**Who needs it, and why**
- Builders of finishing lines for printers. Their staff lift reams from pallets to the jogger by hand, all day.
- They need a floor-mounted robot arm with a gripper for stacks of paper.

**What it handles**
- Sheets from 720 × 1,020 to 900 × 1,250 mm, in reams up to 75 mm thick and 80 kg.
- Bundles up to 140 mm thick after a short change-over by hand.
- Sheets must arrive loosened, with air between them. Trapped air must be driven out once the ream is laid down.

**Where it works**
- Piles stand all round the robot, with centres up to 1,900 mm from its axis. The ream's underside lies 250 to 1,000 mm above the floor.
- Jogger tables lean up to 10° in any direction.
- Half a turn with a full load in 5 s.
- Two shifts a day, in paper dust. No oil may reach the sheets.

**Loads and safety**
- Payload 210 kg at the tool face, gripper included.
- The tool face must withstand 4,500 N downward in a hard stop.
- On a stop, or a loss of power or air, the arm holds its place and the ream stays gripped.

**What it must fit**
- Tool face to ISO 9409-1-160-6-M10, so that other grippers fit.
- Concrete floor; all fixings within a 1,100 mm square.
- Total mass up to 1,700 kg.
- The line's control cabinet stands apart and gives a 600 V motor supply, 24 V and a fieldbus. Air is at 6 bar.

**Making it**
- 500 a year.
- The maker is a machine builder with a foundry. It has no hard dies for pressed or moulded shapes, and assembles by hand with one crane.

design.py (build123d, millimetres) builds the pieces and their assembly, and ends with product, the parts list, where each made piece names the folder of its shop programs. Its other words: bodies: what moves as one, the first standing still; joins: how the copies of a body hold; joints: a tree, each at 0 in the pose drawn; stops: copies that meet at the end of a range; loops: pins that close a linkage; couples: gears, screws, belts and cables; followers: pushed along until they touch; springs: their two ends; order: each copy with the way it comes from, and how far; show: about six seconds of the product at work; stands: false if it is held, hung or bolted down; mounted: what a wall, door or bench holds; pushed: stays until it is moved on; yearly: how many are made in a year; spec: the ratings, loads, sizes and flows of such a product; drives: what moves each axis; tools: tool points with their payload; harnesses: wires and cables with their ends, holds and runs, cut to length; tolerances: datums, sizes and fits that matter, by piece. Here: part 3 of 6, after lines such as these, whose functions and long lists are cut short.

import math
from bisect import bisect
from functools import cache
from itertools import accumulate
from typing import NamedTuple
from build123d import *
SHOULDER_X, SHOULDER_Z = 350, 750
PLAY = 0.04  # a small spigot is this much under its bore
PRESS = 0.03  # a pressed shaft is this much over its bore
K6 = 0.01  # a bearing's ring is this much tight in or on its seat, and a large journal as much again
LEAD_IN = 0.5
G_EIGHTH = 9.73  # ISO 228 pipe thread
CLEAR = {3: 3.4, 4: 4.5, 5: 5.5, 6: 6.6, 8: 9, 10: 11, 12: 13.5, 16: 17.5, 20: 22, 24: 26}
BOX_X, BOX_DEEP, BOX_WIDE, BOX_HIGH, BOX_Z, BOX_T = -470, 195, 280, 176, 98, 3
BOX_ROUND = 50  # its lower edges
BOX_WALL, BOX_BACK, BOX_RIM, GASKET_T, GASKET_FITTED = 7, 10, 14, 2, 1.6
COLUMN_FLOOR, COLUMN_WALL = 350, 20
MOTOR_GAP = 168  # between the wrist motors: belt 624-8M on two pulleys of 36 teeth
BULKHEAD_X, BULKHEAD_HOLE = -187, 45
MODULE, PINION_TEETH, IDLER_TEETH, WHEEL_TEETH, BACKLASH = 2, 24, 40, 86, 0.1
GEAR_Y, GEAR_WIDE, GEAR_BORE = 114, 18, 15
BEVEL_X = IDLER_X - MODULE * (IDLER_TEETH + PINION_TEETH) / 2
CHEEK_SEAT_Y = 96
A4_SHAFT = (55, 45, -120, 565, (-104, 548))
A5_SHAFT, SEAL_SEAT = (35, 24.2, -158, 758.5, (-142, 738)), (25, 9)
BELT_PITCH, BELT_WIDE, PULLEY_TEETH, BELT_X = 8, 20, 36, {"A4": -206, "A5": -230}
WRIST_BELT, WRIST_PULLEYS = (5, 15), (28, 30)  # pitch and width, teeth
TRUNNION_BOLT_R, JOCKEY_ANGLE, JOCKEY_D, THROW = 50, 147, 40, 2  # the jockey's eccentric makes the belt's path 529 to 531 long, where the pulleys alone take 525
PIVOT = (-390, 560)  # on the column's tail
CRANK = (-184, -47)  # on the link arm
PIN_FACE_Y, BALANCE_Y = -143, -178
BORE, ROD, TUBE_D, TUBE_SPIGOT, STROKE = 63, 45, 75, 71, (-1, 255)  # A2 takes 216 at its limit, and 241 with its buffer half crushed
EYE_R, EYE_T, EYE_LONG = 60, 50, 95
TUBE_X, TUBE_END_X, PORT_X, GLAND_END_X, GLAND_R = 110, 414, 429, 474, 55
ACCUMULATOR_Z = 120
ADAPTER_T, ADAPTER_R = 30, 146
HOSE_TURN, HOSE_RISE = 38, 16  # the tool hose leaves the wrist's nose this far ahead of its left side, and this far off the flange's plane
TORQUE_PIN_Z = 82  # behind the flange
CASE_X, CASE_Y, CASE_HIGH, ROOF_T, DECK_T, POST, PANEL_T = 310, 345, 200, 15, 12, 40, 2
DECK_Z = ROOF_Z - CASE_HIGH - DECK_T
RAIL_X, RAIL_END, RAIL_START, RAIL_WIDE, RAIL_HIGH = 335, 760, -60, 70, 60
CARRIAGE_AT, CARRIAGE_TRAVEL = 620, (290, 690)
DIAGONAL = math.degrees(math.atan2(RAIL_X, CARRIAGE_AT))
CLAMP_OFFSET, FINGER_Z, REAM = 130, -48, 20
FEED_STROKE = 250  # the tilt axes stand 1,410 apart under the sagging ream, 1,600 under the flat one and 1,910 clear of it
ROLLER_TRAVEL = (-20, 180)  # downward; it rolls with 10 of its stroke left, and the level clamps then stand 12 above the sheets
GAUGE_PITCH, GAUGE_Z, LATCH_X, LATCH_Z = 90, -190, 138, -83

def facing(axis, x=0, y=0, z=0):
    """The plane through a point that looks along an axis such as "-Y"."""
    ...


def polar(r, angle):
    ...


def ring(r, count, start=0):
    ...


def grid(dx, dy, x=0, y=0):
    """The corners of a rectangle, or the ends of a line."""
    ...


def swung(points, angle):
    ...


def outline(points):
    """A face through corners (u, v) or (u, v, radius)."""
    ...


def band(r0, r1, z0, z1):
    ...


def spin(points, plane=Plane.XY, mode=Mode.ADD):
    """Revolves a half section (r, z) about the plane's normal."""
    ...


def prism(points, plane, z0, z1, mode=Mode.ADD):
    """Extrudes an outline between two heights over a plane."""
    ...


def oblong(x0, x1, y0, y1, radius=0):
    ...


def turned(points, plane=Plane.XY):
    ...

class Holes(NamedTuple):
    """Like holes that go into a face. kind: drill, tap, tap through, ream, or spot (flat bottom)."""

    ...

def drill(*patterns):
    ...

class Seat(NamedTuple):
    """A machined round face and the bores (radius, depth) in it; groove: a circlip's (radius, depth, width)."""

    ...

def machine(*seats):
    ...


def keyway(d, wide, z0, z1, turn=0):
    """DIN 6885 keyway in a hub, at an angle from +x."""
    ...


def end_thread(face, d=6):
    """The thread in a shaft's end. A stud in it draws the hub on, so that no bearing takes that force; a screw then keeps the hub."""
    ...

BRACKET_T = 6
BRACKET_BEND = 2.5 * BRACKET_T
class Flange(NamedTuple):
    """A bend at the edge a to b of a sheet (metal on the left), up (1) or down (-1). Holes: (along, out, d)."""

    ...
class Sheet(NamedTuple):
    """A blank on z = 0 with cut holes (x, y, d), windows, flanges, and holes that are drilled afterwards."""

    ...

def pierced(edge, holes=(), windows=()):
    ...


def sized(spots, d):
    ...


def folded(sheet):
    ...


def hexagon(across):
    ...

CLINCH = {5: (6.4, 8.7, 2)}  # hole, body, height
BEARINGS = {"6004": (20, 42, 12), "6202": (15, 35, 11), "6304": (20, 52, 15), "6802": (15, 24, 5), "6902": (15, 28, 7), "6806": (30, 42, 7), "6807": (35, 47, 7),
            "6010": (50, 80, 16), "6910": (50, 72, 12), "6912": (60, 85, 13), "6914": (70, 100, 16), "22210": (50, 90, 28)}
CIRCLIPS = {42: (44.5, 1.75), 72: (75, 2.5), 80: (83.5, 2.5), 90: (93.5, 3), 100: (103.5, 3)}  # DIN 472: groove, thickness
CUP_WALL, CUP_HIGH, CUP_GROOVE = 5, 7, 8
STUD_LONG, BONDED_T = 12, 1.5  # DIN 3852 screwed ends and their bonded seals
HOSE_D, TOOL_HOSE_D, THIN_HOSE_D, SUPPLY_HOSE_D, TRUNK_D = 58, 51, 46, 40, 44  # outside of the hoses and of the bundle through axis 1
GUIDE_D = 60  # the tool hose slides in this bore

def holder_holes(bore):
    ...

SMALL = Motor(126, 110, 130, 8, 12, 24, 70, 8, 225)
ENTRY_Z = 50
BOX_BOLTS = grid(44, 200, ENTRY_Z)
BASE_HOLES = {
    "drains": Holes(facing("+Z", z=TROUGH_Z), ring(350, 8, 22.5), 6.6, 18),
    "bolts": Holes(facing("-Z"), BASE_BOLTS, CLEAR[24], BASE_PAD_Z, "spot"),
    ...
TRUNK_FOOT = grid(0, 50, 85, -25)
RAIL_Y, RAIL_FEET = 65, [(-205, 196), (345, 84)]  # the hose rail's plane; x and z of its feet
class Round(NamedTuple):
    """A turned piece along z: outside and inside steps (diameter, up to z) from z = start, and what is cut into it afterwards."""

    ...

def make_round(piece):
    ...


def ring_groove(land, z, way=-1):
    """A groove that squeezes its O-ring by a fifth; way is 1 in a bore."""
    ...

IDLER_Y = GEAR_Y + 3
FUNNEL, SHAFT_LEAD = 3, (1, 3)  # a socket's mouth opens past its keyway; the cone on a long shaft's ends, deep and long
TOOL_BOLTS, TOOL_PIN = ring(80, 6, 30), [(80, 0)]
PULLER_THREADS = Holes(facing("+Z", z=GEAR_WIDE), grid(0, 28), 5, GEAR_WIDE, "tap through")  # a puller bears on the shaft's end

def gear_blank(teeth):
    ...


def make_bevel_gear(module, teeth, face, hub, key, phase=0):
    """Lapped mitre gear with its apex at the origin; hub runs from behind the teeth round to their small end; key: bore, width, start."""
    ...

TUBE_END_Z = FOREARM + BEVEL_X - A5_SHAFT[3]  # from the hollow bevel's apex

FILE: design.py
HUB_GROOVE = ring_groove(A5_SHAFT[0], TUBE_END_Z + 3, 1)


def make_hollow_bevel():
    """Its keyway runs out in a relief behind the O-ring that seals the oil bath on the tube's plain end."""
    bore, journal, relief, back = (A5_SHAFT[0] - PRESS) / 2, (50 + K6) / 2, TUBE_END_Z + 8, 84
    floor, _, *groove = HUB_GROOVE
    hub = [(29, 50), (journal, 50), (journal, back - LEAD_IN), (journal - LEAD_IN, back), (bore + LEAD_IN, back), (bore, back - LEAD_IN), (bore, TUBE_END_Z), (14, TUBE_END_Z), (14, 45), (18, 45)]
    with BuildPart() as gear:
        add(make_bevel_gear(3, 24, 13, hub, (A5_SHAFT[0], 6, relief), 0.5))
        spin(band(0, bore + 3, relief, relief + 2.5), mode=Mode.SUBTRACT)
        spin(band(0, floor / 2, *groove), mode=Mode.SUBTRACT)
    return gear.part


HTD = {8: (3.6, 0.14, 2.63, 7, 0.98), 5: (2.05, 0.08, 1.44, 2, 0.49)}  # ISO 13050 grooves H8M and H5M: depth, half the floor, root radius, flank angle, tip radius


def pulley_outline(pitch, teeth, r):
    """The rim of a timing pulley, with a groove on +x."""
    deep, floor, root, lean, tip = HTD[pitch]
    half = floor + root * math.tan(math.radians(45 - lean / 2))
    mouth = half + (deep + 1) * math.tan(math.radians(lean))
    with BuildSketch() as rim:
        Circle(r)
        with PolarLocations(r, teeth):
            add(outline([(1, mouth), (-deep, half, root), (-deep, -half, root), (1, -mouth)]), mode=Mode.SUBTRACT)
        fillet([v for v in rim.vertices() if math.hypot(v.X, v.Y) > r - 0.01], tip)
    return rim.sketch.face()


def belt_teeth(z0, z1):
    """Cuts the grooves for an arm belt into a blank."""
    gaps = Face(Wire.make_circle(PULLEY_D / 2 + 1), [pulley_outline(BELT_PITCH, PULLEY_TEETH, PULLEY_D / 2).outer_wire()])
    extrude(Pos(0, 0, z0) * gaps, z1 - z0, dir=(0, 0, 1), mode=Mode.SUBTRACT)


# Each belt runs between two flanges: the motor's pulley has the rear one and the tube's pulley the front one, so that both slide into it.
PULLEY_D, TOOTH_HALF, PULLEY_FLANGE = round(BELT_PITCH * PULLEY_TEETH / math.pi - 1.4, 1), BELT_WIDE / 2 + 0.5, (98, 1.5)


def toothed(x):
    """The first two steps of a tube's pulley, whose belt runs at x."""
    return [(PULLEY_D, x + TOOTH_HALF), (PULLEY_FLANGE[0], x + TOOTH_HALF + PULLEY_FLANGE[1])]


# The A4 pulley runs in two bearings in the bulkhead, and the A5 pulley in two inside it. They take the belts' pull; the tubes only plug in.
# The outer tube and its key have entered before the middle tube meets its socket.
A4_MOUTH, A5_MOUTH = A4_SHAFT[2] + 45, A5_SHAFT[2] + 33
OUTER_BEARINGS_X, INNER_BEARINGS_X = BULKHEAD_X + 7, BELT_X["A4"] - 4
TUBE_PULLEYS = {
    "A4": Round(
        BELT_X["A4"] - TOOTH_HALF,
        [*toothed(BELT_X["A4"]), (80, OUTER_BEARINGS_X), (70, OUTER_BEARINGS_X + 32), (68, A4_MOUTH)],
        [(72, INNER_BEARINGS_X + 24), (64, INNER_BEARINGS_X + 26), (52, A4_SHAFT[2] - 1), (A4_SHAFT[0] + PLAY, A4_MOUTH)],
        grooves=[(CIRCLIPS[72][0], 72, INNER_BEARINGS_X - 2.65, INNER_BEARINGS_X)],
        funnel=FUNNEL,
    ),
    "A5": Round(
        BELT_X["A5"] - TOOTH_HALF,
        [*toothed(BELT_X["A5"]), (56, INNER_BEARINGS_X), (50, INNER_BEARINGS_X + 24), (48, A5_MOUTH)],
        [(42, A5_SHAFT[2] - 2), (A5_SHAFT[0] + PLAY, A5_MOUTH)],
        funnel=FUNNEL,
    ),
}

def make_tube_pulley(axis, shaft):
    blank = TUBE_PULLEYS[axis]
    with BuildPart() as pulley:
        add(make_round(blank))
        belt_teeth(blank.start, blank.start + 2 * TOOTH_HALF)
        keyway(shaft[0], 6, blank.start, blank.end)
    return pulley.part


def make_a4_tube_pulley():
    return make_tube_pulley("A4", A4_SHAFT)


def make_a5_tube_pulley():
    return make_tube_pulley("A5", A5_SHAFT)


MOTOR_PULLEY = Round(-24, [(44, -TOOTH_HALF - PULLEY_FLANGE[1]), (PULLEY_FLANGE[0], -TOOTH_HALF), (PULLEY_D, TOOTH_HALF)], [(SMALL.shaft + 0.02, TOOTH_HALF)],
                     [Holes(facing("+Y", 0, 22, -18), [(0, 0)], 6, 11, "spot")])


def make_motor_pulley():
    """It slides onto the motor's keyed shaft, and a set screw keeps it there."""
    with BuildPart() as pulley:
        add(make_round(MOTOR_PULLEY))
        belt_teeth(-TOOTH_HALF, TOOTH_HALF)
        keyway(SMALL.shaft, SMALL.key, MOTOR_PULLEY.start, MOTOR_PULLEY.end)
    return pulley.part


def wrist_pulley_r(teeth):
    return round(WRIST_BELT[0] * teeth / (2 * math.pi) - 0.6, 1)


def make_wrist_pulley(teeth):
    """The large pulley has the inner flange and the small one the outer, so that the small one slides into the belt."""
    pitch, r = WRIST_BELT[0], wrist_pulley_r(teeth)
    inner, outer = (r - pitch / 2, r + pitch / 2)[:: 1 if teeth == min(WRIST_PULLEYS) else -1]
    with BuildPart() as pulley:
        extrude(Pos(0, 0, 1) * pulley_outline(pitch, teeth, r), GEAR_WIDE - 2, dir=(0, 0, 1))
        spin(band(0, inner, 0, 1))
        spin(band(0, outer, GEAR_WIDE - 1, GEAR_WIDE))
        machine(Seat(facing("-Z"), 0, ((GEAR_BORE / 2, GEAR_WIDE),)))
        keyway(GEAR_BORE, 5, 0, GEAR_WIDE)
        drill(PULLER_THREADS)
    return pulley.part


JOCKEY = gear_blank(IDLER_TEETH)._replace(outside=[(JOCKEY_D, GEAR_WIDE)])
ECCENTRIC = Round(CHEEK_SEAT_Y + 10, [(19, IDLER_Y), (15, GEAR_Y + GEAR_WIDE)])
ECCENTRIC_HOLE = Holes(facing("+Z", z=ECCENTRIC.end), [(THROW, 0)], CLEAR[6], ECCENTRIC.end - ECCENTRIC.start)
ECCENTRIC_FLATS = (12, 3.5)  # across and deep


def make_jockey_eccentric():
    """A spanner turns it until the roller, on the belt's back, has drawn the belt tight. One of the trunnion's screws then clamps it."""
    across, deep = ECCENTRIC_FLATS
    with BuildPart() as bush:
        add(make_round(ECCENTRIC))
        for hand in (1, -1):
            prism(oblong(-across, across, hand * across / 2, hand * across), Plane.XY, ECCENTRIC.end - deep, ECCENTRIC.end, Mode.SUBTRACT)
        drill(ECCENTRIC_HOLE)
    return bush.part


BELT_BACK = 0.3  # of the pitch
ARM_WHEELS = [(0, 0, PULLEY_D / 2), (MOTOR_GAP, 0, PULLEY_D / 2)]
WRIST_WHEELS = [(BEVEL_X, 0, wrist_pulley_r(WRIST_PULLEYS[0])), (0, 0, wrist_pulley_r(WRIST_PULLEYS[1])),
                (*polar(TRUNNION_BOLT_R - THROW, JOCKEY_ANGLE), -JOCKEY_D / 2 - BELT_BACK * WRIST_BELT[0] - 0.05)]


def make_belt(pitch, wide, wheels):
    """An endless belt round wheels (x, y, radius), which are listed anticlockwise. A wheel of negative radius runs on its back."""
    leaves = [math.degrees(math.atan2(b[1] - a[1], b[0] - a[0]) - math.acos((a[2] - b[2]) / math.dist(a[:2], b[:2]))) for a, b in zip(wheels, wheels[1:] + wheels[:1])]
    wraps = [(on, on + (off - on) % math.copysign(360, r) / 2, off) for (_, _, r), on, off in zip(wheels, leaves[-1:] + leaves, leaves)]
    with BuildPart() as loop:
        for over, mode in ((BELT_BACK * pitch, Mode.ADD), (0.05, Mode.SUBTRACT)):
            arcs = [[Vector(x, y) + polar(r + over, a) for a in wrap] for (x, y, r), wrap in zip(wheels, wraps)]
            edges = [edge for a, b in zip(arcs, arcs[1:] + arcs[:1]) for edge in (Edge.make_three_point_arc(*a), Edge.make_line(a[2], b[0]))]
            extrude(Pos(0, 0, -wide / 2) * Face(Wire(edges)), wide, dir=(0, 0, 1), mode=mode)
    return loop.part


# ---------------------------------------------------------------- counterbalance: z runs from the rear pivot
BALANCE_LONG = math.dist(PIVOT, (SHOULDER_X + CRANK[0], SHOULDER_Z + CRANK[1]))
ROD_END = round(BALANCE_LONG) - EYE_LONG
PISTON_X, SPIGOT_X = TUBE_X + 2, TUBE_END_X - 12
EYE_HALF = BEARINGS["22210"][2] / 2
BALANCE_PIN = Round(
    -58,
    [(50 + 2 * PRESS, 0), (60, PIN_FACE_Y - BALANCE_Y - EYE_HALF), (50 + K6, PIN_FACE_Y - BALANCE_Y + EYE_HALF)],
    holes=[Holes(facing("+Z", z=PIN_FACE_Y - BALANCE_Y + EYE_HALF), [(0, 0)], 12, 24, "tap")],
    edge=1,
)
PIN_WASHER = Round(0, [(60, 6)], [(CLEAR[12], 6)])
CYLINDER_TUBE = Round(TUBE_X, [(TUBE_D, SPIGOT_X), (TUBE_SPIGOT - 2 * PLAY, TUBE_END_X)], [(BORE, TUBE_END_X)], threads=[(TUBE_D, TUBE_X, TUBE_X + 27), (TUBE_D, SPIGOT_X, SPIGOT_X - 27)], edge=0.7)
CYLINDER_CAP = Round(
    EYE_LONG - 28,
    [(24, EYE_LONG), (88, TUBE_X + 24)],
    [(0, TUBE_X), (TUBE_D, TUBE_X + 24)],
    [Holes(facing("-Z", z=EYE_LONG), [(0, 27)], 4, 15)],  # vent
    threads=[(24, EYE_LONG - 28, EYE_LONG - 2), (TUBE_D, TUBE_X + 24, TUBE_X + 2)],
    grooves=[(21.5, 24, EYE_LONG - 4.15, EYE_LONG), (TUBE_D + 0.6, TUBE_D, TUBE_X, TUBE_X + 4.15)],
)
PIPE_SEAT, GAUGE_SEAT = GLAND_R - 6, GLAND_R - 3
CYLINDER_GLAND = Round(
    SPIGOT_X - 24,
    [(2 * GLAND_R - 2, GLAND_END_X - 12), (70, GLAND_END_X)],
    [(TUBE_D, SPIGOT_X + 1), (TUBE_SPIGOT, TUBE_END_X), (58, PORT_X + 14), (ROD + 0.1, GLAND_END_X)],
    [Holes(facing(way, x, y, PORT_X), [(0, 0)], *size) for way, x, y, face, d in (("+X", PIPE_SEAT, 0, 44, 24), ("-X", -PIPE_SEAT, 0, 44, 24), ("+Y", 0, GAUGE_SEAT, 28, 14))
     for size in ((face, 0.5, "spot", 5), (d, 26, "tap through", 0, True))],
    threads=[(TUBE_D, SPIGOT_X - 24, SPIGOT_X - 1)],
    grooves=[
        ring_groove(TUBE_SPIGOT, SPIGOT_X + 5, 1),
        (ROD + 2 * CUP_WALL, ROD, GLAND_END_X - 25, GLAND_END_X - 25 + CUP_GROOVE),
        (ROD + 8, ROD, GLAND_END_X - 8, GLAND_END_X - 3),
        (TUBE_D + 0.6, TUBE_D, SPIGOT_X - 3.15, SPIGOT_X + 1),
    ],
)
PISTON = Round(PISTON_X, [(BORE - 0.1, PISTON_X + 46)], holes=[Holes(facing("+Z", z=PISTON_X + 46), [(0, 0)], 24, 30.5, "tap", fine=True)],
               grooves=[(BORE - 2 * CUP_WALL, BORE, PISTON_X + 30, PISTON_X + 30 + CUP_GROOVE)])
PISTON_ROD = Round(
    PISTON.end - 28,
    [(24, PISTON.end), (ROD, ROD_END), (24, ROD_END + 28)],
    threads=[(24, PISTON.end - 28, PISTON.end - 2), (24, ROD_END + 28, ROD_END + 2)],
    grooves=[(21.5, 24, PISTON.end - 4.15, PISTON.end), (21.5, 24, ROD_END, ROD_END + 4.15)],
    edge=1.5,
)
PIPE_NECK = PIPE_SEAT + 18  # the pipe is turned until its accumulator lies along the tube, then a sealing nut locks it
OIL_PIPE = Round(
    PIPE_SEAT - 20,
    [(24, PIPE_NECK), (38, ACCUMULATOR_Z + 22)],
    holes=[Holes(facing("-Z", z=PIPE_SEAT - 20), [(0, 0)], 10, ACCUMULATOR_Z - PIPE_SEAT + 22), Holes(facing("-X", -15, 0, ACCUMULATOR_Z), [(0, 0)], 32, 2, "spot", 5),
           Holes(facing("-X", -13, 0, ACCUMULATOR_Z), [(0, 0)], 18, 13, "tap", fine=True)],
    threads=[(24, PIPE_SEAT - 20, PIPE_NECK - 2)],
    grooves=[(21.5, 24, PIPE_NECK - 4.15, PIPE_NECK)],
)
EYE_SEAT = Seat(facing("+Z", z=EYE_T / 2), 0, ((45, EYE_T / 2 + EYE_HALF), (40, EYE_T)), True, (CIRCLIPS[90][0] / 2, EYE_T / 2 - EYE_HALF, 3.15))
EYE_EDGE = [(EYE_LONG, 24), (EYE_R / 2, EYE_R, 58), (-EYE_R, EYE_R, 58), (-EYE_R, -EYE_R, 58), (EYE_R / 2, -EYE_R, 58), (EYE_LONG, -24)]
EYE_THREAD = Holes(facing("+X", EYE_LONG), [(0, 0)], 24, 31, "tap", fine=True)


def make_cylinder_eye():
    with BuildPart() as eye:
        prism(EYE_EDGE, Plane.XY, -EYE_T / 2, EYE_T / 2)
        machine(EYE_SEAT)
        drill(EYE_THREAD)
    return eye.part


def make_accumulator():
    """Diaphragm accumulator, 0.75 l, with an M18 x 1.5 stud."""
    with BuildPart() as vessel:
        spin([(0, -STUD_LONG), (9, -STUD_LONG), (9, 0), (14, 0), (14, 8), (22, 8), (22, 24), (60, 42, 40), (60, 140, 40), (16, 162), (16, 174, 3), (0, 174)])
        spin([(0, -STUD_LONG), (4, -STUD_LONG), (4, 30), (22, 30), (54, 46, 34), (54, 136, 34), (16, 155), (0, 155)], mode=Mode.SUBTRACT)
    return vessel.part


# ================================================================ connector box and hose brackets
# The box's x is up, and its z runs from the base to the panel. Lid and panel lie on gaskets, and the cables leave through a sealed frame.
BOX_TOP = facing("+X", BOX_HIGH / 2, 0, BOX_DEEP / 2)
BOX_MOUTH = facing("+Z", z=BOX_DEEP)
BOX_FLANK = Plane((0, BOX_WIDE / 2, 0), x_dir=(0, 0, 1), z_dir=(0, 1, 0))  # x runs to the panel, and y up


def box_edge(long, inset=0, radius=6):
    return oblong(inset - long / 2, long / 2 - inset, inset - BOX_WIDE / 2, BOX_WIDE / 2 - inset, radius)


def panel_edge(inset=0, radius=6):
    return [(x, y, radius if x > 0 else BOX_ROUND - inset) for x, y in box_edge(BOX_HIGH, inset, 0)]


PANEL_SCREWS = [*grid(BOX_HIGH - BOX_RIM, 90), *grid(0, BOX_WIDE - BOX_RIM), *grid(0, BOX_WIDE - BOX_RIM, (BOX_HIGH - BOX_RIM) / 2), *grid(0, BOX_WIDE - 39, 19.5 - BOX_HIGH / 2)]
LID_SCREWS = [p for wide in (0, 230) for p in grid(BOX_DEEP - BOX_RIM, wide)] + grid(120, BOX_WIDE - BOX_RIM)
ENTRY_AT, ENTRY_T, ENTRY_BOLTS = (ENTRY_Z - BOX_Z, 0), 20, grid(0, 84)
EARTH_AT, PANEL_EARTH_AT = (ENTRY_AT[0], BASE_HOLES["earth"].spots[0][1]), (-42, -100)
ELBOW_AT, ELBOW_TURN, ELBOW_THREAD, ELBOW_BORE, ELBOW_SOCKET = (105, 36), 30, 32, 26, 24
INTERFACE_BOLTS = grid(75, 0, BOX_DEEP / 2, (BOX_HIGH - BOX_RIM) / 2)
BOX_HOLES = {
    "panel": Holes(BOX_MOUTH, PANEL_SCREWS, 5, 9, "tap"),
    "lid": Holes(BOX_TOP, LID_SCREWS, 5, 9, "tap"),
    "base": Holes(facing("-Z"), [(x - BOX_Z, y) for x, y in BOX_BOLTS], CLEAR[8], BOX_BACK),
    "earth": Holes(facing("-Z", *EARTH_AT), [(0, 0)], CLEAR[6], BOX_BACK),
    "entry": Holes(facing("-Z", *ENTRY_AT), ENTRY_BOLTS, 6, BOX_BACK, "tap through"),
    "interface": Holes(BOX_FLANK, INTERFACE_BOLTS, 6, BOX_RIM, "tap through"),
}
BOX_LID = Sheet(BOX_T, box_edge(BOX_DEEP), sized(LID_SCREWS, CLEAR[5]))
LID_GASKET = BOX_LID._replace(t=GASKET_T, windows=[box_edge(BOX_DEEP, BOX_RIM)])
PANEL_GASKET = Sheet(GASKET_T, panel_edge(), sized(PANEL_SCREWS, CLEAR[5]), [panel_edge(BOX_RIM)])
BOARD, BOARD_AT, BOARD_T, STANDOFF = (88, 190), (28, 0), 1.6, 10
BOARD_HOLES = grid(BOARD[0] - 10, BOARD[1] - 10) + grid(BOARD[0] - 10, 0)
MOTOR_SOCKET_AT, MOTOR_SOCKET_BOLTS, DATA_SOCKET_AT = (-50, 0), grid(32, 130), (-42, 100)  # housing size 24B: cut-out 36 x 113
BOX_PANEL = Sheet(
    BOX_T,
    panel_edge(),
    [*sized(PANEL_SCREWS, CLEAR[5]), (*DATA_SOCKET_AT, 16.3)],
    [oblong(MOTOR_SOCKET_AT[0] - 18, MOTOR_SOCKET_AT[0] + 18, -56.5, 56.5, 3)],
    drilled=[Holes(facing("-Z", *MOTOR_SOCKET_AT), MOTOR_SOCKET_BOLTS, CLINCH[5][0], BOX_T), Holes(facing("+Z", z=BOX_T), [PANEL_EARTH_AT], 6, BOX_T),
             Holes(facing("+Z", *BOARD_AT, BOX_T), BOARD_HOLES, 3, BOX_T, "tap through")],
)
# The gripper's air, power and bus are plugged in on a holder on the box's flank, and run from there through a loop of hose and an elbow into the box.
LINE_THREADS, LINE_SOCKETS_AT = {"air": 20, "power": 16, "bus": 16}, {"air": 122, "power": 182, "bus": 154}
INTERFACE_X, INTERFACE_BEND = (20, 200), BOX_HIGH / 2 + 4
SUPPLY_HOLDER = Pos(170, -36, BRACKET_T) * Rot(0, 0, 90)
SUPPLY_OUT = BRACKET_T + SUPPLY_HOSE_D / 2 + 10  # the loop's distance from the flank
INTERFACE_HOLDER = Sheet(
    BRACKET_T,
    [(118, -62, 10), (INTERFACE_X[1] - 10, -62, 20), (INTERFACE_X[1], 40, 40), (INTERFACE_X[1], INTERFACE_BEND), (INTERFACE_X[0], INTERFACE_BEND), (INTERFACE_X[0], 66, 8), (140, 66, 25), (140, 5, 15), (118, -12, 10)],
    sized(INTERFACE_BOLTS, CLEAR[6]),
    flanges=[Flange((INTERFACE_X[1], INTERFACE_BEND), (INTERFACE_X[0], INTERFACE_BEND), 48, 1,
                    [(INTERFACE_X[1] - x, SUPPLY_OUT + 6 - BRACKET_BEND, LINE_THREADS[line] + 0.5) for line, x in LINE_SOCKETS_AT.items()])],
    drilled=[Holes(Plane(SUPPLY_HOLDER), holder_holes(SUPPLY_HOSE_D), 6, BRACKET_T, "tap through")],
)


@cache
def box_outside():
    with BuildPart() as box:
        prism(panel_edge(radius=2), Plane.XY, 0, BOX_DEEP)
    return box.part


@cache
def box_rooms():
    with BuildPart() as room:
        prism([(min(x, BOX_HIGH / 2 - BOX_RIM), y, r) for x, y, r in panel_edge(BOX_WALL, 5)], Plane.XY, BOX_BACK, BOX_DEEP - BOX_RIM)
        fillet(room.faces().sort_by(Axis.Z)[0].edges(), 2)
        prism(panel_edge(BOX_RIM), BOX_MOUTH, -BOX_RIM - 5, 6)
        prism(box_edge(BOX_DEEP, BOX_RIM), BOX_TOP, -BOX_RIM - 5, 6)
        spin(band(0, TRUNK_D / 2 + 4, -6, BOX_BACK + 1), facing("+Z", *ENTRY_AT))
        spin(band(0, ELBOW_THREAD / 2 + 1, -BOX_WALL - 1, 6), Plane(BOX_FLANK.location * Pos(*ELBOW_AT)))
    return [room.part]


def make_connector_box():
    with BuildPart() as box:
        add(box_outside())
        add(box_rooms(), mode=Mode.SUBTRACT)
        drill(*BOX_HOLES.values())
    return box.part


def make_cable_entry():
    """Split frame whose rubber inserts close round each cable."""
    with BuildPart() as frame:
        extrude(pierced(oblong(-30, 30, -50, 50, 6), [(0, 0, TRUNK_D), *sized(ENTRY_BOLTS, CLEAR[6])]), ENTRY_T, dir=(0, 0, 1))
    return frame.part


def make_hose_elbow():
    """Conduit elbow; its collar seals on z = 0, and its socket looks along -x."""
    straight, r = 4, SUPPLY_HOSE_D / 2
    mouth = facing("-X", straight - SUPPLY_OUT, 0, SUPPLY_OUT)
    with BuildPart() as elbow:
        spin(band(ELBOW_BORE / 2, ELBOW_THREAD / 2, -BULKHEAD_LONG, 0))
        spin(band(ELBOW_BORE / 2, r + 3, 0, straight))
        with BuildSketch(Plane.XY.offset(straight)):
            Circle(r)
            Circle(r - 3, mode=Mode.SUBTRACT)
        revolve(axis=Axis((mouth.origin.X, 0, straight), (0, -1, 0)), revolution_arc=90)
        spin([(r - 3, 0), (r + 4, 0, 1.5), (r + 4, ELBOW_SOCKET, 1.5), (r + 1.5, ELBOW_SOCKET), (r, ELBOW_SOCKET - 6), (r, 2), (r - 3, 2)], mouth)
    return elbow.part


def make_resolver_board():
    with BuildPart() as board:
        extrude(pierced(oblong(-BOARD[0] / 2, BOARD[0] / 2, -BOARD[1] / 2, BOARD[1] / 2), sized(BOARD_HOLES, 3.2)), BOARD_T, dir=(0, 0, 1))
    return board.part


def make_standoff():
    with BuildPart() as standoff:
        prism(hexagon(5.5), Plane.XY, 0, STANDOFF)
        spin(band(0, 1.5, -BOX_T, 0))
        spin(band(0, 1.5, 3, STANDOFF), mode=Mode.SUBTRACT)
    return standoff.part


MODULE_PITCH = 14.7


def make_motor_connector():
    """Heavy-duty bulkhead housing of size 24B with six modules in an earthed frame; the panel's outside is z = 0."""
    with BuildPart() as housing:
        prism(oblong(-22, 22, -71, 71, 4), Plane.XY, -5, 0)
        prism(oblong(-21, 21, -59, 59, 5), Plane.XY, -30, -5)
        prism(oblong(-17, 17, -55.5, 55.5, 3), Plane.XY, 0, 8)
        prism(oblong(-17, 17, -55, 55, 3), Plane.XY, -30, -16, Mode.SUBTRACT)
        with BuildSketch(Plane.XY.offset(8)):
            with GridLocations(0, MODULE_PITCH, 1, 7):
                Rectangle(36, 1)
        extrude(amount=-3, mode=Mode.SUBTRACT)
        drill(Holes(Plane.XY, MOTOR_SOCKET_BOLTS, CLEAR[5], 5, "spot"))
    return housing.part


def make_bulkhead(d=16):
    """Feed-through with a fine thread; its collar seals on z = 0."""
    with BuildPart() as body:
        spin([(0, -16), (d / 2 - 1, -16), (d / 2 - 1, 0), (d / 2, 0), (d / 2, BULKHEAD_LONG), (0, BULKHEAD_LONG)])
        prism(hexagon(round(1.2 * d)), Plane.XY, -5, 0)
    return body.part


BULKHEAD_LONG = 15
TRUNK_HOLD_Z = 630  # the cables hang from here to the drum, and turn with the column
TRUNK_EDGE = TRUNK_D / 2 + 10 + BRACKET_BEND
TRUNK_HOLDER = Pos(TRUNK_D / 2 + 10, 0, TRUNK_HOLD_Z - COLUMN_FLOOR) * Rot(0, -90, 0) * Rot(0, 0, 180)
TRUNK_BRACKET = Sheet(
    BRACKET_T,
    [(TRUNK_EDGE, -65), (102, -65, 6), (102, 15, 6), (TRUNK_EDGE, 15)],
    sized(TRUNK_FOOT, CLEAR[8]),
    flanges=[Flange((TRUNK_EDGE, 15), (TRUNK_EDGE, -65), TRUNK_HOLD_Z - COLUMN_FLOOR + 10)],
    drilled=[Holes(Plane(TRUNK_HOLDER), holder_holes(TRUNK_D), 6, BRACKET_T, "tap through")],
)

# The rail stands on the arm: its x and y are the arm's x and z.
TOOL_HOSE_SLOPE = 6
RAIL_HOLDERS = [Pos(x, z) * Rot(0, 0, -TOOL_HOSE_SLOPE) * Rot(180, 0, 0) for x, z in ((-105, 283), (275, 243))]
JUNCTION_AT = {"air": (296, 124), "power": (264, 124), "bus": (280, 152)}
REAR_FOOT, FRONT_FOOT = (z + BRACKET_BEND for _, z in RAIL_FEET)
HOSE_RAIL = Sheet(
    BRACKET_T,
    [(-485, 305, 6), (-245, 285, 15), (-235, REAR_FOOT), (-175, REAR_FOOT), (-160, 214, 10), (-60, 212, 20), (0, 248, 30), (205, 226, 30), (240, 190, 30), (240, 103, 6),
     (305, 103, 3), (315, 103), (315, FRONT_FOOT), (375, FRONT_FOOT), (375, 125, 10), (315, 185, 20), (310, 258, 10), (-230, 330, 100), (-485, 350, 6)],
    [(-455, 325, 18), *[(*at, LINE_THREADS[line] + 0.5) for line, at in JUNCTION_AT.items()]],
    flanges=[Flange((x - 30, z + BRACKET_BEND), (x + 30, z + BRACKET_BEND), 42, 1, sized(grid(30, 0, 30, RAIL_Y - 32 - BRACKET_BEND), CLEAR[8])) for x, z in RAIL_FEET],
    drilled=[Holes(Plane(place), holder_holes(GUIDE_D), 6, BRACKET_T, "tap through") for place in RAIL_HOLDERS],
)
# The clamp arm and the line guard stand on the arm's left side, with z pointing away from it.
CLAMP_HOLDER = Pos(-10, 30 + BRACKET_BEND, 138) * Rot(-90, 0, 0)
CLAMP_ARM = Sheet(
    BRACKET_T,
    [(-30, -18, 6), (30, -18, 6), (30, 30), (-30, 30)],
    sized(grid(30, 0), CLEAR[8]),
    flanges=[Flange((30, 30), (-30, 30), 150)],
    drilled=[Holes(Plane(CLAMP_HOLDER), holder_holes(TOOL_HOSE_D), 6, BRACKET_T, "tap through")],
)
LINE_GUARD = Sheet(2, [(-55, -165), (22, -165, 8), (22, 100, 8), (-55, 100)], sized(grid(0, 40), CLEAR[6]), flanges=[Flange((-55, 100), (-55, -165), 40)])

# ================================================================ gripper
# Air, supply and bus cross axis 6 in a rotary union between two faces to ISO 9409-1-160-6-M10, which is sunk in the adapter
UNION_HIGH, UNION_R, UNION_CORE, UNION_LIP = 70, 110, 90, 6
UNION_OUTLETS = dict(zip(("air", "power", "bus"), ring(24, 3, -90)))
UNION_INLETS = {"air": (0, 11), "power": (-12, -9), "bus": (14, -9)}
UNION_FACE = Plane(Pos(144, 0, 17) * Rot(0, 90 - HOSE_RISE, 0) * Rot(0, 0, 90))  # of the inlets, on the stator, whose z points to the wrist
POST_FACE = Plane(UNION_FACE.from_local_coords((TOOL_HOSE_D / 2 + 10, 0)), x_dir=UNION_FACE.z_dir, z_dir=UNION_FACE.x_dir)
POST_THREADS, POST_HOLDER = Holes(POST_FACE, grid(0, 17, -11, -4.5), 8, 16, "spot"), Pos(110, 0) * Rot(180, 0, 0)
HOSE_POST = Sheet(
    BRACKET_T,
    [(-22, -24, 4), (50, -24, 20), (85, -56, 6), (131, -56, 6), (131, 19, 6), (0, 19, 10), (-22, 11, 4)],
    sized(POST_THREADS.spots, CLEAR[8]),
    drilled=[Holes(Plane(POST_HOLDER), holder_holes(TOOL_HOSE_D), 6, BRACKET_T, "tap through")],
)
ADAPTER_WALL, ADAPTER_CUP, ADAPTER_BOLTS = 14, 2 * UNION_R + 26, ring(136, 6, 45)
ADAPTER_FLOOR = facing("+Z", z=UNION_HIGH + ADAPTER_WALL)
GRIPPER_ADAPTER = Round(
    ADAPTER_T - ADAPTER_WALL,
    [(2 * ADAPTER_R, ADAPTER_T), (ADAPTER_CUP, UNION_HIGH + ADAPTER_WALL)],
    [(2 * UNION_R + 6, UNION_HIGH), (100, UNION_HIGH + ADAPTER_WALL)],
    [Holes(ADAPTER_FLOOR, TOOL_BOLTS, CLEAR[10], ADAPTER_WALL), Holes(ADAPTER_FLOOR, TOOL_PIN, 10, ADAPTER_WALL, "ream"),
     Holes(facing("-Z", z=ADAPTER_T - ADAPTER_WALL), ADAPTER_BOLTS, CLEAR[10], ADAPTER_WALL)],
    edge=1,
)


def make_union_rotor():
    spigot, lip, high = 49.9, UNION_LIP, UNION_HIGH
    half = [(0, -lip), (spigot, -lip), (spigot, 0), (100, 0), (100, lip), (UNION_CORE, lip)]
    with BuildPart() as rotor:
        spin([*half, *[(r, high - z) for r, z in half[::-1]]])
        for x, y in UNION_OUTLETS.values():
            spin(band(0, 7, 0, 8), facing("+Z", x, y, high + lip))
        drill(Holes(facing("+Z", z=high), TOOL_BOLTS, CLEAR[10], high), *[Holes(face, TOOL_PIN, 10, 14, "spot") for face in (facing("-Z"), facing("+Z", z=high))])
    return rotor.part


def make_union_stator():
    """A ring with seals and brushes, its connection block, and the fork that keeps it from turning."""
    foot, top = (UNION_FACE.from_local_coords((0, y)) for y in (-21, 20))
    with BuildPart() as stator:
        spin(band(UNION_CORE + PLAY, UNION_R, UNION_LIP - UNION_HIGH + PLAY, -UNION_LIP - PLAY))
        prism([(104, -13), (120, -13), (120, foot.Z), (foot.X, foot.Z), (top.X, top.Z), (104, top.Z)], Plane.XZ, -POST_FACE.origin.Y, 19.5)
        prism([(-18, 24), (18, 24), (12, TORQUE_PIN_Z + 6, 3), (-12, TORQUE_PIN_Z + 6, 3)], Plane.YZ, 102, 109)
        prism(oblong(-5.04, 5.04, TORQUE_PIN_Z - 6, TORQUE_PIN_Z + 20, 5), Plane.YZ, 102, 109, Mode.SUBTRACT)
        for x, y in UNION_INLETS.values():
            spin(band(0, 7, 0, 8), Plane(UNION_FACE.location * Pos(x, y)))
        drill(POST_THREADS)
    return stator.part


POST_X, POST_Y = CASE_X - PANEL_T - POST / 2, CASE_Y - PANEL_T - POST / 2
POSTS = grid(2 * POST_X, 2 * POST_Y)
ROOF = Sheet(
    ROOF_T,
    oblong(PANEL_T - CASE_X, CASE_X - PANEL_T, PANEL_T - CASE_Y, CASE_Y - PANEL_T),
    [(0, 0, ADAPTER_CUP + 2)],
    drilled=[Holes(facing("+Z", z=ROOF_T), POSTS, CLEAR[12], ROOF_T), Holes(facing("+Z", z=ROOF_T), ADAPTER_BOLTS, 10, ROOF_T, "tap through")],
)
RAIL_BOLTS = grid(30, 300, 0, 150)  # along a rail, which runs toward +y
RAILS = {"right": Pos(RAIL_X, 0, DECK_Z) * Rot(0, 0, 180), "left": Pos(-RAIL_X, 0, DECK_Z)}
MANIFOLD_AT, HUB_AT = (0, 62 - CASE_Y), (-75, -130)
MANIFOLD_BOLTS, DUMP_BOLTS, HUB_BOLTS, ROLLER_BOLTS = grid(400, 0), grid(42, 0, -90, 82), grid(230, 0), grid(70, 60)
SENSOR_AT, NOZZLE_AT, ROLLER_AT = (-194, -210), (-240, -230), (152, 96)
LIFT_RODS = [(-34, 16), (0, 12), (34, 16)]  # x and diameter of the roller cylinder's rods
ROLLER_SLOT = [(ROLLER_AT[0] + x, ROLLER_AT[1] + y, r) for x, y, r in ((-57, -22, 5), (49, -22, 3), (49, 22, 3), (-57, 22, 5), (-57, 46, 10), (78, 46, 30))]  # the cylinder comes in along it
ROLLER_WINDOW = [(-230, -60, 30), (ROLLER_SLOT[0][0], -60, 30), *ROLLER_SLOT, (ROLLER_SLOT[-1][0], 270, 30), (-230, 270, 30)]
DECK = Sheet(
    DECK_T,
    [p for s in (1, -1) for p in ((s * (PANEL_T - CASE_X), s * (PANEL_T - CASE_Y)), (s * (RAIL_X + 40), s * (PANEL_T - CASE_Y), 10), (s * (RAIL_X + 40), s * 40, 10), (s * (CASE_X - PANEL_T), s * 40, 10))],
    windows=[ROLLER_WINDOW, oblong(185, 250, -180, 10, 30)],
    drilled=[
        Holes(facing("+Z", z=DECK_T), POSTS, CLEAR[12], DECK_T),
        *[Holes(Plane(Pos(0, 0, DECK_T - DECK_Z) * rail), RAIL_BOLTS, CLEAR[8], DECK_T) for rail in RAILS.values()],
        *[Holes(facing("+Z", *at, DECK_T), bolts, 6, DECK_T, "tap through") for at, bolts in ((MANIFOLD_AT, MANIFOLD_BOLTS + DUMP_BOLTS), (HUB_AT, HUB_BOLTS), (ROLLER_AT, ROLLER_BOLTS))],
        Holes(facing("+Z", z=DECK_T), [SENSOR_AT, NOZZLE_AT], 16, DECK_T, "tap through", fine=True),
    ],
)
PANEL_HIGH, PANEL_ROWS = CASE_HIGH + ROOF_T, (55, CASE_HIGH - 55)
POST_HOLES = [
    Holes(facing("+Z", z=CASE_HIGH), [(0, 0)], 12, 26, "tap"),
    Holes(facing("-Z"), [(0, 0)], 12, 26, "tap"),
    Holes(facing("+X", POST / 2), [(z, 0) for z in PANEL_ROWS], 5, 12, "tap"),
    Holes(facing("+Y", y=POST / 2), [(0, -z) for z in PANEL_ROWS], 5, 12, "tap"),
]
GAUGES = [((k - 1.5) * GAUGE_PITCH, GAUGE_Z - DECK_Z - DECK_T) for k in range(4)]
LATCHES = grid(2 * LATCH_X, 0, 0, LATCH_Z - DECK_Z - DECK_T)


def panel_screws(half):
    return [(x, z) for x in (-half, half) for z in PANEL_ROWS]


END_PANEL = Sheet(PANEL_T, oblong(-CASE_X, CASE_X, 0.5, PANEL_HIGH, 2), sized(panel_screws(POST_X), CLEAR[5]), [oblong(215, 262, 20, 100, 10)])
FRONT_PANEL = END_PANEL._replace(holes=[*END_PANEL.holes, *sized(GAUGES, 53), *sized(LATCHES, 16.3)])
SIDE_PANEL = Sheet(PANEL_T, oblong(PANEL_T + 0.5 - CASE_Y, CASE_Y - PANEL_T - 0.5, 0.5, PANEL_HIGH, 2), sized(panel_screws(POST_Y), CLEAR[5]), [oblong(-285, 285, 55, 175, 10)])
SIDE_COVER = Sheet(PANEL_T, oblong(-POST_Y - 9, POST_Y + 9, 30, PANEL_HIGH - 15, 4), sized(panel_screws(POST_Y), CLEAR[5]))


def make_corner_post():
    with BuildPart() as post:
        Box(POST, POST, CASE_HIGH, align=(Align.CENTER, Align.CENTER, Align.MIN))
        drill(*POST_HOLES)
    return post.part


def make_latch():
    with BuildPart() as latch:
        prism(oblong(-20, 20, -24, 24, 4), Plane.XY, -9, 0)
        prism(oblong(-12, 12, -4, 16, 3), Plane.XY, -9, -4, Mode.SUBTRACT)
        spin(band(0, 8, 0, 12))
    return latch.part


MANIFOLD_HIGH, HUB_HIGH = 90, 40


def make_regulator_block():
    """Four pressure regulators on one manifold, with their gauges toward -y."""
    with BuildPart() as block:
        prism(oblong(-210, 210, -20, 20, 5), Plane.XY, 0, 6)
        prism(oblong(-180, 180, -35, 45, 5), Plane.XY, 0, MANIFOLD_HIGH)
        for x, z in GAUGES:
            spin([(0, 35), (12, 35), (12, 44), (25, 44), (25, 70, 2), (22, 70), (22, 68), (0, 68)], facing("-Y", x, 0, z))
            spin([(0, 0), (15, 0), (14, 30, 3), (0, 30)], facing("+Z", x, -15, MANIFOLD_HIGH))
        drill(Holes(facing("+Z", z=6), MANIFOLD_BOLTS, CLEAR[6], 6))
    return block.part


DUMP_INLET, DUMP_SOCKET, HUB_DUMP_SOCKET, DUMP_GRIP = (-90, 68, MANIFOLD_HIGH), (-52, 68, 26), (108, 18, 26), 64


def make_dump_valve():
    """The regulators' inlet module: two valves in series, which shut the air off and vent the gripper when their coils lose power."""
    (x, y, top), (end, _, z) = DUMP_INLET, DUMP_SOCKET
    with BuildPart() as valve:
        prism(oblong(2 * x - end + 8, end - 8, 45, 2 * y - 45, 4), Plane.XY, 0, top)
        spin(band(0, 7, -8, 0), facing("+X", *DUMP_SOCKET))
        spin([(0, 0), (15, 0), (15, 45, 4), (0, 45)], facing("-X", 2 * x - end + 8, y, z))  # silencer
        drill(Holes(facing("+Z", z=top), DUMP_BOLTS, CLEAR[6], top), Holes(facing("+Z", z=top), DUMP_BOLTS, 11, top - DUMP_GRIP, "spot"))
    return valve.part


HUB_PORTS = {"power": (-14, -22), "bus": (14, -22)}
HUB_OUTLETS = {"left axis": -60, "left valves": -20, "right axis": 20, "right valves": 60}


def make_fieldbus_hub():
    with BuildPart() as hub:
        prism(oblong(-125, 125, -15, 15, 5), Plane.XY, 0, 6)
        prism(oblong(-100, 100, -38, 38, 6), Plane.XY, 0, HUB_HIGH)
        for x, y in HUB_PORTS.values():
            spin(band(0, 7, 0, 8), facing("+Z", x, y, HUB_HIGH))
        for x in HUB_OUTLETS.values():
            spin(band(0, 7, 0, 8), facing("+Y", x, 38, 22))
        spin(band(0, 7, 0, 8), facing("+Z", -70, 15, HUB_HIGH))
        spin(band(0, 7, -8, 0), facing("+X", *HUB_DUMP_SOCKET))
        drill(Holes(facing("+Z", z=6), HUB_BOLTS, CLEAR[6], 6))
    return hub.part


def make_stack_sensor():
    return turned([(0, 24), (8, 24), (8, 0), (19, 0), (19, -85, 3), (0, -85)])


def make_air_nozzle():
    return turned([(2, 24), (8, 24), (8, 0), (12, 0), (12, -10), (7, -10), (7, -95), (24, -108), (24, -114), (2, -114)])


ROLLER_R, ROLLER_Z, YOKE_Z, YOKE_T = 62, -145, -77, 12  # from the deck's underside
LIFT_BORE, LIFT_PISTON, LIFT_TOP = 25, (158, 173), 208
LIFT_BOTTOM = YOKE_Z + YOKE_T - ROLLER_TRAVEL[0] + 2
YOKE_THREADS = [Holes(facing("-Z", z=YOKE_Z), ROLLER_BOLTS, 6, YOKE_T, "spot")]


def make_roller_cylinder():
    """Guided air cylinder that hangs in the deck by its flange and presses the roller on the sheets."""
    with BuildPart() as cylinder:
        prism(oblong(-48, 48, -38, 38, 4), Plane.XY, DECK_T, DECK_T + 6)
        prism(oblong(-48, 48, -21, 21, 3), Plane.XY, LIFT_BOTTOM, LIFT_TOP)
        spin(band(0, LIFT_BORE / 2, LIFT_PISTON[0] - ROLLER_TRAVEL[1] - 0.2, LIFT_PISTON[1] - ROLLER_TRAVEL[0] + 0.2), mode=Mode.SUBTRACT)
        drill(*[Holes(facing("-Z", z=LIFT_BOTTOM), [(x, 0)], d + PLAY, (LIFT_TOP if x else LIFT_PISTON[0]) - LIFT_BOTTOM, "spot") for x, d in LIFT_RODS])
        drill(Holes(facing("+Z", z=DECK_T + 6), ROLLER_BOLTS, CLEAR[6], 6))
    return cylinder.part


def make_roller_yoke():
    """The cylinder's piston, rods and end plate."""
    with BuildPart() as yoke:
        prism(oblong(-48, 48, -38, 38, 4), Plane.XY, YOKE_Z, YOKE_Z + YOKE_T)
        for x, d in LIFT_RODS:
            spin(band(0, d / 2, YOKE_Z, LIFT_TOP + ROLLER_TRAVEL[0] if x else LIFT_PISTON[0]), facing("+Z", x))
        spin(band(0, LIFT_BORE / 2 - PLAY, *LIFT_PISTON))
        drill(*YOKE_THREADS)
    return yoke.part


def make_roller_fork():
    with BuildPart() as fork:
        prism(oblong(-48, 48, -38, 38, 6), Plane.XY, YOKE_Z - 4, YOKE_Z)
        for y in (-22, 18):
            prism([(-28, YOKE_Z), (28, YOKE_Z), (18, ROLLER_Z - 16, 12), (-18, ROLLER_Z - 16, 12)], Plane.XZ, y, y + 4)
        spin(band(0, 6, -22, 22), facing("+Y", z=ROLLER_Z))
        drill(Holes(facing("+Z", z=YOKE_Z), ROLLER_BOLTS, CLEAR[6], 4))
    return fork.part


def make_roller():
    return turned([(6.04, -17.8), (ROLLER_R, -17.8, 10), (ROLLER_R, 17.8, 10), (6.04, 17.8)])


CARRIAGE_Z, CARRIAGE_BOLTS = -RAIL_HIGH - 15, grid(60, 124)
TERMINAL_Y, TERMINAL_Z, TERMINAL_X, TERMINAL_HALF, TERMINAL_HIGH = 470, 60, (-105, 110), 38, 100  # on a rail; x runs toward the case
TERMINAL_FEET, TERMINAL_BOLTS, HOOD_SCREWS = grid(0, 44, 15), grid(35, 22, -67.5, -11), grid(170, 0, 0, -11)
LOOP_Y = {"right": 540, "left": 655}
LOOP_STARTS = {side: Pos(-54 * hand, LOOP_Y[side]) * Rot(0, 0, -90 * hand) for side, hand in (("right", 1), ("left", -1))}  # the holders of the hose loops

def make_linear_axis():
    """Profile with guide, ball screw and servo; its top is z = 0 and it runs toward +y."""
    half = RAIL_WIDE / 2
    with BuildPart() as axis:
        prism(oblong(-half, half, -RAIL_HIGH, 0, 3), Plane.XZ, -RAIL_END - 12, -RAIL_START)
        for x in (-half - 1, half - 6):
            prism(oblong(x, x + 7, -48, -36), Plane.XZ, -CARRIAGE_TRAVEL[1] - 70.2, 70.2 - CARRIAGE_TRAVEL[0], Mode.SUBTRACT)
            prism(oblong(x, x + 7, -20, -13), Plane.XZ, -RAIL_END + 10, -RAIL_START - 20, Mode.SUBTRACT)
        prism(oblong(-29, 29, -59, -1, 8), Plane.XZ, -RAIL_START, 150 - RAIL_START)
        spin(band(0, 7, 0, 8), facing("+X", 29, RAIL_START - 110, -30))
        drill(*AXIS_THREADS)
    return axis.part


AXIS_THREADS = [Holes(Plane.XY, RAIL_BOLTS, 8, 16, "spot"), Holes(facing("+Z", y=TERMINAL_Y), TERMINAL_FEET, 6, 13, "spot"),
                *[Holes(Plane(place), holder_holes(SUPPLY_HOSE_D), 6, 13, "spot") for place in LOOP_STARTS.values()]]
CARRIAGE_THREADS = [Holes(facing("-Z", z=CARRIAGE_Z), CARRIAGE_BOLTS, 6, 13, "spot")]


def make_carriage():
    half = RAIL_WIDE / 2 + 0.05
    jaw = [(half, -RAIL_HIGH - 0.05), (half, -47.95), (half - 5, -47.95), (half - 5, -36.05), (half + 8, -36.05), (half + 8, CARRIAGE_Z)]
    with BuildPart() as carriage:
        prism([*jaw, *[(-x, z) for x, z in jaw[::-1]]], Plane.XZ, -70, 70)
        drill(*CARRIAGE_THREADS)
    return carriage.part


TERMINAL_THREADS = [Holes(facing("-Z"), [(x, -y) for x, y in TERMINAL_BOLTS], 6, 15, "spot"), Holes(facing("+Z", z=TERMINAL_HIGH), HOOD_SCREWS, 5, 11, "spot")]
VALVES, VALVE_PITCH, VALVE_Y, SILENCERS, SILENCER_Z = 7, 24, 14, [(x, -47) for x in (-75, -32, 11)], 86
VALVE_X = [TERMINAL_X[0] + 20 + k * VALVE_PITCH for k in range(VALVES)]
# x and z of the ports in its back
TERMINAL_PORTS = {"bus": (95, 12), "air": (88, 36), "extra": (103, 34), "feed": (0, 20), "tilt": (-26, 20), "jaw": (26, 20)}
STAND_T, STAND_BEND, STAND_X = 3, 7.5, -28
TERMINAL_STAND = Sheet(  # its x runs along the rail, and its y up
    STAND_T,
    oblong(-TERMINAL_HALF, TERMINAL_HALF, STAND_BEND, TERMINAL_Z - STAND_BEND),
    flanges=[Flange((-TERMINAL_HALF, STAND_BEND), (TERMINAL_HALF, STAND_BEND), 48, 1, [(TERMINAL_HALF + y, x - STAND_X - STAND_BEND, CLEAR[6]) for x, y in TERMINAL_FEET]),
             Flange((TERMINAL_HALF, TERMINAL_Z - STAND_BEND), (-TERMINAL_HALF, TERMINAL_Z - STAND_BEND), 64, -1,
                    [(TERMINAL_HALF - y, STAND_X + STAND_T - STAND_BEND - x, CLEAR[6]) for x, y in TERMINAL_BOLTS])],
)
TERMINAL_HOOD = Sheet(4, oblong(TERMINAL_X[0] - 6, TERMINAL_X[1] + 10, -60, 46, 6), sized(HOOD_SCREWS, CLEAR[5]))


def make_valve_terminal():
    """Manifold with check valves and a pressure switch, between an end plate and the fieldbus node."""
    (left, right), half = TERMINAL_X, TERMINAL_HALF
    with BuildPart() as terminal:
        prism(oblong(left, right, -half, VALVE_Y, 3), Plane.XY, 0, TERMINAL_HIGH)
        for x0, x1 in ((left, left + 7), (VALVE_X[-1] + 14, right)):
            prism(oblong(x0, x1, -half, half, 3), Plane.XY, 0, TERMINAL_HIGH)
        prism(oblong(SILENCERS[0][0] - 14, SILENCERS[-1][0] + 14, -57, 0, 3), Plane.XY, SILENCER_Z, TERMINAL_HIGH)  # the exhausts
        for z in (28, 54, 80):
            spin([(0, 0), (8, 0), (8, 4, 1), (0, 4)], facing("+Y", right - 18, half, z))
        drill(*TERMINAL_THREADS)
    return terminal.part


def make_valve_slice():
    """A 5/2 valve with a coil and a manual button at each end."""
    half = VALVE_PITCH / 2 - 2
    with BuildPart() as valve:
        prism(oblong(-half, half, 0, 15), Plane.XY, 12, 88)
        for z in (12, 60):
            prism(oblong(-half, half, z, z + 28, 2), Plane.XZ, -24, 0)
            spin(band(0, 4, 0, 2), facing("+Y", 0, 24, z + 14))
    return valve.part


def make_silencer():
    return turned([(0, 0), (6, 0), (6, -4), (8, -4), (8, -50, 3), (0, -50)])


DRIVE_PLATE_T = 20  # it hangs the clamp low enough for the open jaw to pass under the rail
TILT_PLATE_T, TILT_R, TILT_TOP, TILT_Y, TILT_FACE = 10, 65, 60, (-120, -45), -39
FEED_HIGH, FEED_REAR, FEED_FRONT, TABLE_T = 60, -300, 70, 24  # the feed slide's top is z = 0, and it runs out along +x, away from the ream
FEED_FEET, TABLE_BOLTS = grid(110, 108), grid(100, 50)
FEED_SCREW_Z, FEED_SOCKET = TABLE_T / 2 - FEED_HIGH, (-190, 74, 0)  # the socket is placed from the ball screw's axis
TABLE_THREADS = [Holes(facing("-Z", z=-FEED_HIGH), TABLE_BOLTS, 6, 12, "spot")]
DRIVE_PLATE = Sheet(
    DRIVE_PLATE_T,
    oblong(-80, 80, -66, 66, 12),
    drilled=[Holes(facing("+Z", z=DRIVE_PLATE_T), swung(CARRIAGE_BOLTS, -90 - DIAGONAL), CLEAR[6], DRIVE_PLATE_T), Holes(facing("+Z", z=DRIVE_PLATE_T), FEED_FEET, 6, DRIVE_PLATE_T, "tap through")],
)


def make_feed_slide():
    """The guide of a ball-screw slide, with the nut, on two feet."""
    shoe = [(46, -7), (46, -45.95), (33.05, -45.95), (33.05, -40.05), (38.05, -40.05), (38.05, TABLE_T - FEED_HIGH + 0.05)]
    with BuildPart() as body:
        prism(oblong(-FEED_FRONT, FEED_FRONT, -38, 38), Plane.XY, shoe[-1][1], -7)
        prism([*shoe, *[(-u, v) for u, v in shoe[::-1]]], Plane.YZ, FEED_REAR + 10 + FEED_STROKE, FEED_FRONT)
        for foot, _ in grid(110, 0):
            prism(oblong(foot - 7, foot + 7, -62, 62, 3), Plane.XY, -7, 0)
        drill(Holes(Plane.XY, FEED_FEET, CLEAR[6], 7, "spot"))
    return body.part


def make_feed_table():
    """The slide's beam, with the ball screw in it."""
    with BuildPart() as table:
        prism(oblong(FEED_REAR, FEED_FRONT + 10, -38, 38, 3), Plane.XY, -FEED_HIGH, TABLE_T - FEED_HIGH)
        for y in (-39, 33):
            prism(oblong(FEED_REAR + 9.8, FEED_FRONT + 0.2, y, y + 6), Plane.XY, -46, -40, Mode.SUBTRACT)
        drill(*TABLE_THREADS)
    return table.part


def make_feed_motor():
    """The slide's servo with its belt's housing. It is folded back beside the beam, to either side, where it clears the pile."""
    x, y, _ = FEED_SOCKET
    half = [(-28, TABLE_T / 2, 8), (y - 34, TABLE_T / 2), (y - 24, 26, 8), (y + 28, 26, 8)]
    with BuildPart() as motor:
        prism([*half, *[(u, -v, *r) for u, v, *r in half[::-1]]], Plane.YZ, FEED_REAR - 22, FEED_REAR)
        prism(oblong(y - 24, y + 24, -24, 24, 7), Plane.YZ, FEED_REAR, x - 8)
        spin(band(0, 7, -8, 0), facing("+X", *FEED_SOCKET))
    return motor.part


TILT_FEET = Holes(facing("+Z", 0, TILT_Y[1] - 22, TILT_TOP), grid(84, 24), 6, 12, "spot")
TILT_CAP_THREADS, TILT_CAP_LONG, TILT_CAP_GRIP = Holes(facing("-Y", y=TILT_Y[0]), ring(38, 3, 90), 6, 12, "spot"), 40, 20
TILT_THREADS = Holes(facing("+Y", y=TILT_FACE), ring(29, 4, 45), 6, 12, "spot")
LOOP_END = Pos(0, -122, TILT_TOP + TILT_PLATE_T) * Rot(0, 0, 180 - DIAGONAL)  # this holder points along the rail
TILT_PLATE = Sheet(
    TILT_PLATE_T,
    [(-60, 38, 8), (-60, -160, 20), (-15, -178, 12), (10, -178, 12), (60, -95, 30), (60, 38, 8)],
    drilled=[Holes(facing("+Z", z=TILT_PLATE_T), TABLE_BOLTS, CLEAR[6], TILT_PLATE_T), Holes(TILT_FEET.face.offset(TILT_PLATE_T - TILT_TOP), TILT_FEET.spots, CLEAR[6], TILT_PLATE_T),
             Holes(Plane(LOOP_END).offset(-TILT_TOP), holder_holes(SUPPLY_HOSE_D), 6, TILT_PLATE_T, "tap through")],
)


def make_tilt_drive():
    """Vane actuator about y, which hangs by its foot."""
    (rear, front), axis = TILT_Y, facing("+Y")
    with BuildPart() as drive:
        spin([(0, rear), (TILT_R, rear, 3), (TILT_R, front, 3), (0, front)], axis)
        prism(oblong(-50, 50, rear + 3, front - 3, 4), Plane.XY, 36, TILT_TOP)
        prism(oblong(-TILT_R, TILT_R, rear, front), Plane.XY, TILT_TOP, TILT_R, Mode.SUBTRACT)
        spin([(0, front - 30), (48, front - 30), (48, front - 18), (44, front - 18), (44, front), (0, front)], axis, Mode.SUBTRACT)
        drill(TILT_FEET, TILT_CAP_THREADS, Holes(axis.offset(front), ring(55, 6), 9, 3, "spot"))
    return drive.part


def make_tilt_cap():
    """It covers the actuator's end stops and shock absorbers."""
    seat, bolts = TILT_CAP_THREADS.face, TILT_CAP_THREADS.spots
    with BuildPart() as cap:
        spin([(0, 0), (TILT_TOP - 2, 0), (TILT_TOP - 4, TILT_CAP_LONG, 10), (0, TILT_CAP_LONG)], seat)
        drill(*[Holes(seat.offset(TILT_CAP_LONG), bolts, d, depth, "spot") for d, depth in ((CLEAR[6], TILT_CAP_LONG), (11, TILT_CAP_LONG - TILT_CAP_GRIP))])
    return cap.part


def make_tilt_flange():
    front = TILT_Y[1]
    with BuildPart() as flange:
        spin([(0, front - 29.95), (47.9, front - 29.95), (47.9, front - 18.05), (43.96, front - 18.05), (43.96, TILT_FACE), (0, TILT_FACE)], facing("+Y"))
        drill(TILT_THREADS)
    return flange.part


# A clamp's x runs along its finger, and its guide rod crosses the tilt axis.
GUIDE, GUIDE_ROD_D, BUSH, CARRIER_T = (50, 70, 80), 25, (28, 20), 12
GUIDE_BOLTS, FINGER_BOLTS, JAW_BOLTS = grid(38, 48), grid(0, 50), grid(30, 0, 75)
SHAFT_END = CLAMP_OFFSET - GUIDE[1] / 2 - CARRIER_T - TILT_FACE
TILT_SHAFT = Round(0, [(70, 10), (45, SHAFT_END)],
                   holes=[Holes(facing("+Z", z=SHAFT_END), grid(22, 22), 6, 17, "tap"), Holes(facing("-Z"), TILT_THREADS.spots, CLEAR[6], 10)])
CARRIER_SEATS = Holes(facing("+Z", z=CARRIER_T), TILT_SHAFT.holes[0].spots, 11, 6.5, "spot")
CLAMP_CARRIER = Sheet(CARRIER_T, oblong(-26, 26, -32, 32, 6),
                      drilled=[Holes(CARRIER_SEATS.face, CARRIER_SEATS.spots, CLEAR[6], CARRIER_T), Holes(CARRIER_SEATS.face, GUIDE_BOLTS, 6, CARRIER_T, "tap through")])
GUIDE_SEAT = Seat(facing("+Z", z=FINGER_Z + GUIDE[2]), 0, ((BUSH[0] / 2, GUIDE[2]),), True)
GUIDE_HOLES = [Holes(facing("-Z", z=FINGER_Z), FINGER_BOLTS, 8, 25, "tap"), Holes(facing("+Y", y=GUIDE[1] / 2), GUIDE_BOLTS, CLEAR[6], GUIDE[1])]


def make_clamp_carrier():
    with BuildPart() as carrier:
        add(folded(CLAMP_CARRIER))
        drill(CARRIER_SEATS)
    return carrier.part


def make_guide_block():
    with BuildPart() as block:
        with Locations((0, 0, FINGER_Z)):
            Box(*GUIDE, align=(Align.CENTER, Align.CENTER, Align.MIN))
        machine(GUIDE_SEAT)
        drill(*GUIDE_HOLES)
    return block.part


JAW_T, JAW_PAD_T, CROSSHEAD_T, JAW_BLOCK, JAW_BLOCK_X = 10, 4, 10, (70, 60, 80), 85
JAW_Z = FINGER_Z + REAM + JAW_PAD_T - 0.4  # the pad is squeezed
CROSSHEAD_Z = JAW_Z + JAW_T + JAW_BLOCK[2]
JAW = Sheet(JAW_T, oblong(34, 120, -30, 30, 6), drilled=[Holes(facing("+Z", z=JAW_T), JAW_BOLTS, 8, JAW_T, "tap through")])
JAW_PAD = Sheet(JAW_PAD_T, oblong(40, 110, -26, 26, 8))
JAW_BLOCK_HOLES = Holes(facing("+Z", z=JAW_BLOCK[2]), JAW_BOLTS, CLEAR[8], JAW_BLOCK[2])
GUIDE_ROD = Round(-180, [(GUIDE_ROD_D, 0)], holes=[end_thread(Plane.XY, 12)], edge=1)
# ISO 21287 compact cylinder 63 x 90, with G1/8 ports
RAM_X, RAM_Z, RAM_SIDE, RAM_LONG, RAM_BORE, RAM_ROD, RAM_PORT = -64, -106, 75.5, 139, 63, 16, 8.2
RAM_BOLTS = grid(56.5, 56.5)
RAM_THREADS = [Holes(face, RAM_BOLTS, 8, 16, "spot") for face in (facing("-Z"), facing("+Z", z=RAM_LONG))]
RAM_PORTS = Holes(facing("-Y", y=-RAM_SIDE / 2), [(0, RAM_PORT), (0, RAM_LONG - RAM_PORT)], G_EIGHTH, 7.5, "spot")
RAM_ROD_THREAD, RAM_PISTON = Holes(facing("+Z", z=CROSSHEAD_Z - RAM_Z), [(0, 0)], 10, 16, "spot"), (44, 55)
CROSSHEAD = Sheet(CROSSHEAD_T, [(RAM_X - 13, -14, 10), (0, -26, 40), (104, -26, 8), (104, 26, 8), (0, 26, 40), (RAM_X - 13, 14, 10)],
                  drilled=[Holes(facing("+Z", z=CROSSHEAD_T), spots, CLEAR[d], CROSSHEAD_T) for spots, d in (([(RAM_X, 0)], 10), ([(0, 0)], 12), (JAW_BOLTS, 8))])
CROSSHEAD_SEAT = Holes(facing("+Z", z=CROSSHEAD_T), [(RAM_X, 0)], 18, 6.5, "spot")  # for the head of the piston rod's screw
FINGER_T, FINGER_TIP, FINGER_EDGE, FINGER_WEDGE = 12, 165, 166.5, 12
FINGER_HEEL = FINGER_EDGE - FINGER_T / math.tan(math.radians(FINGER_WEDGE))
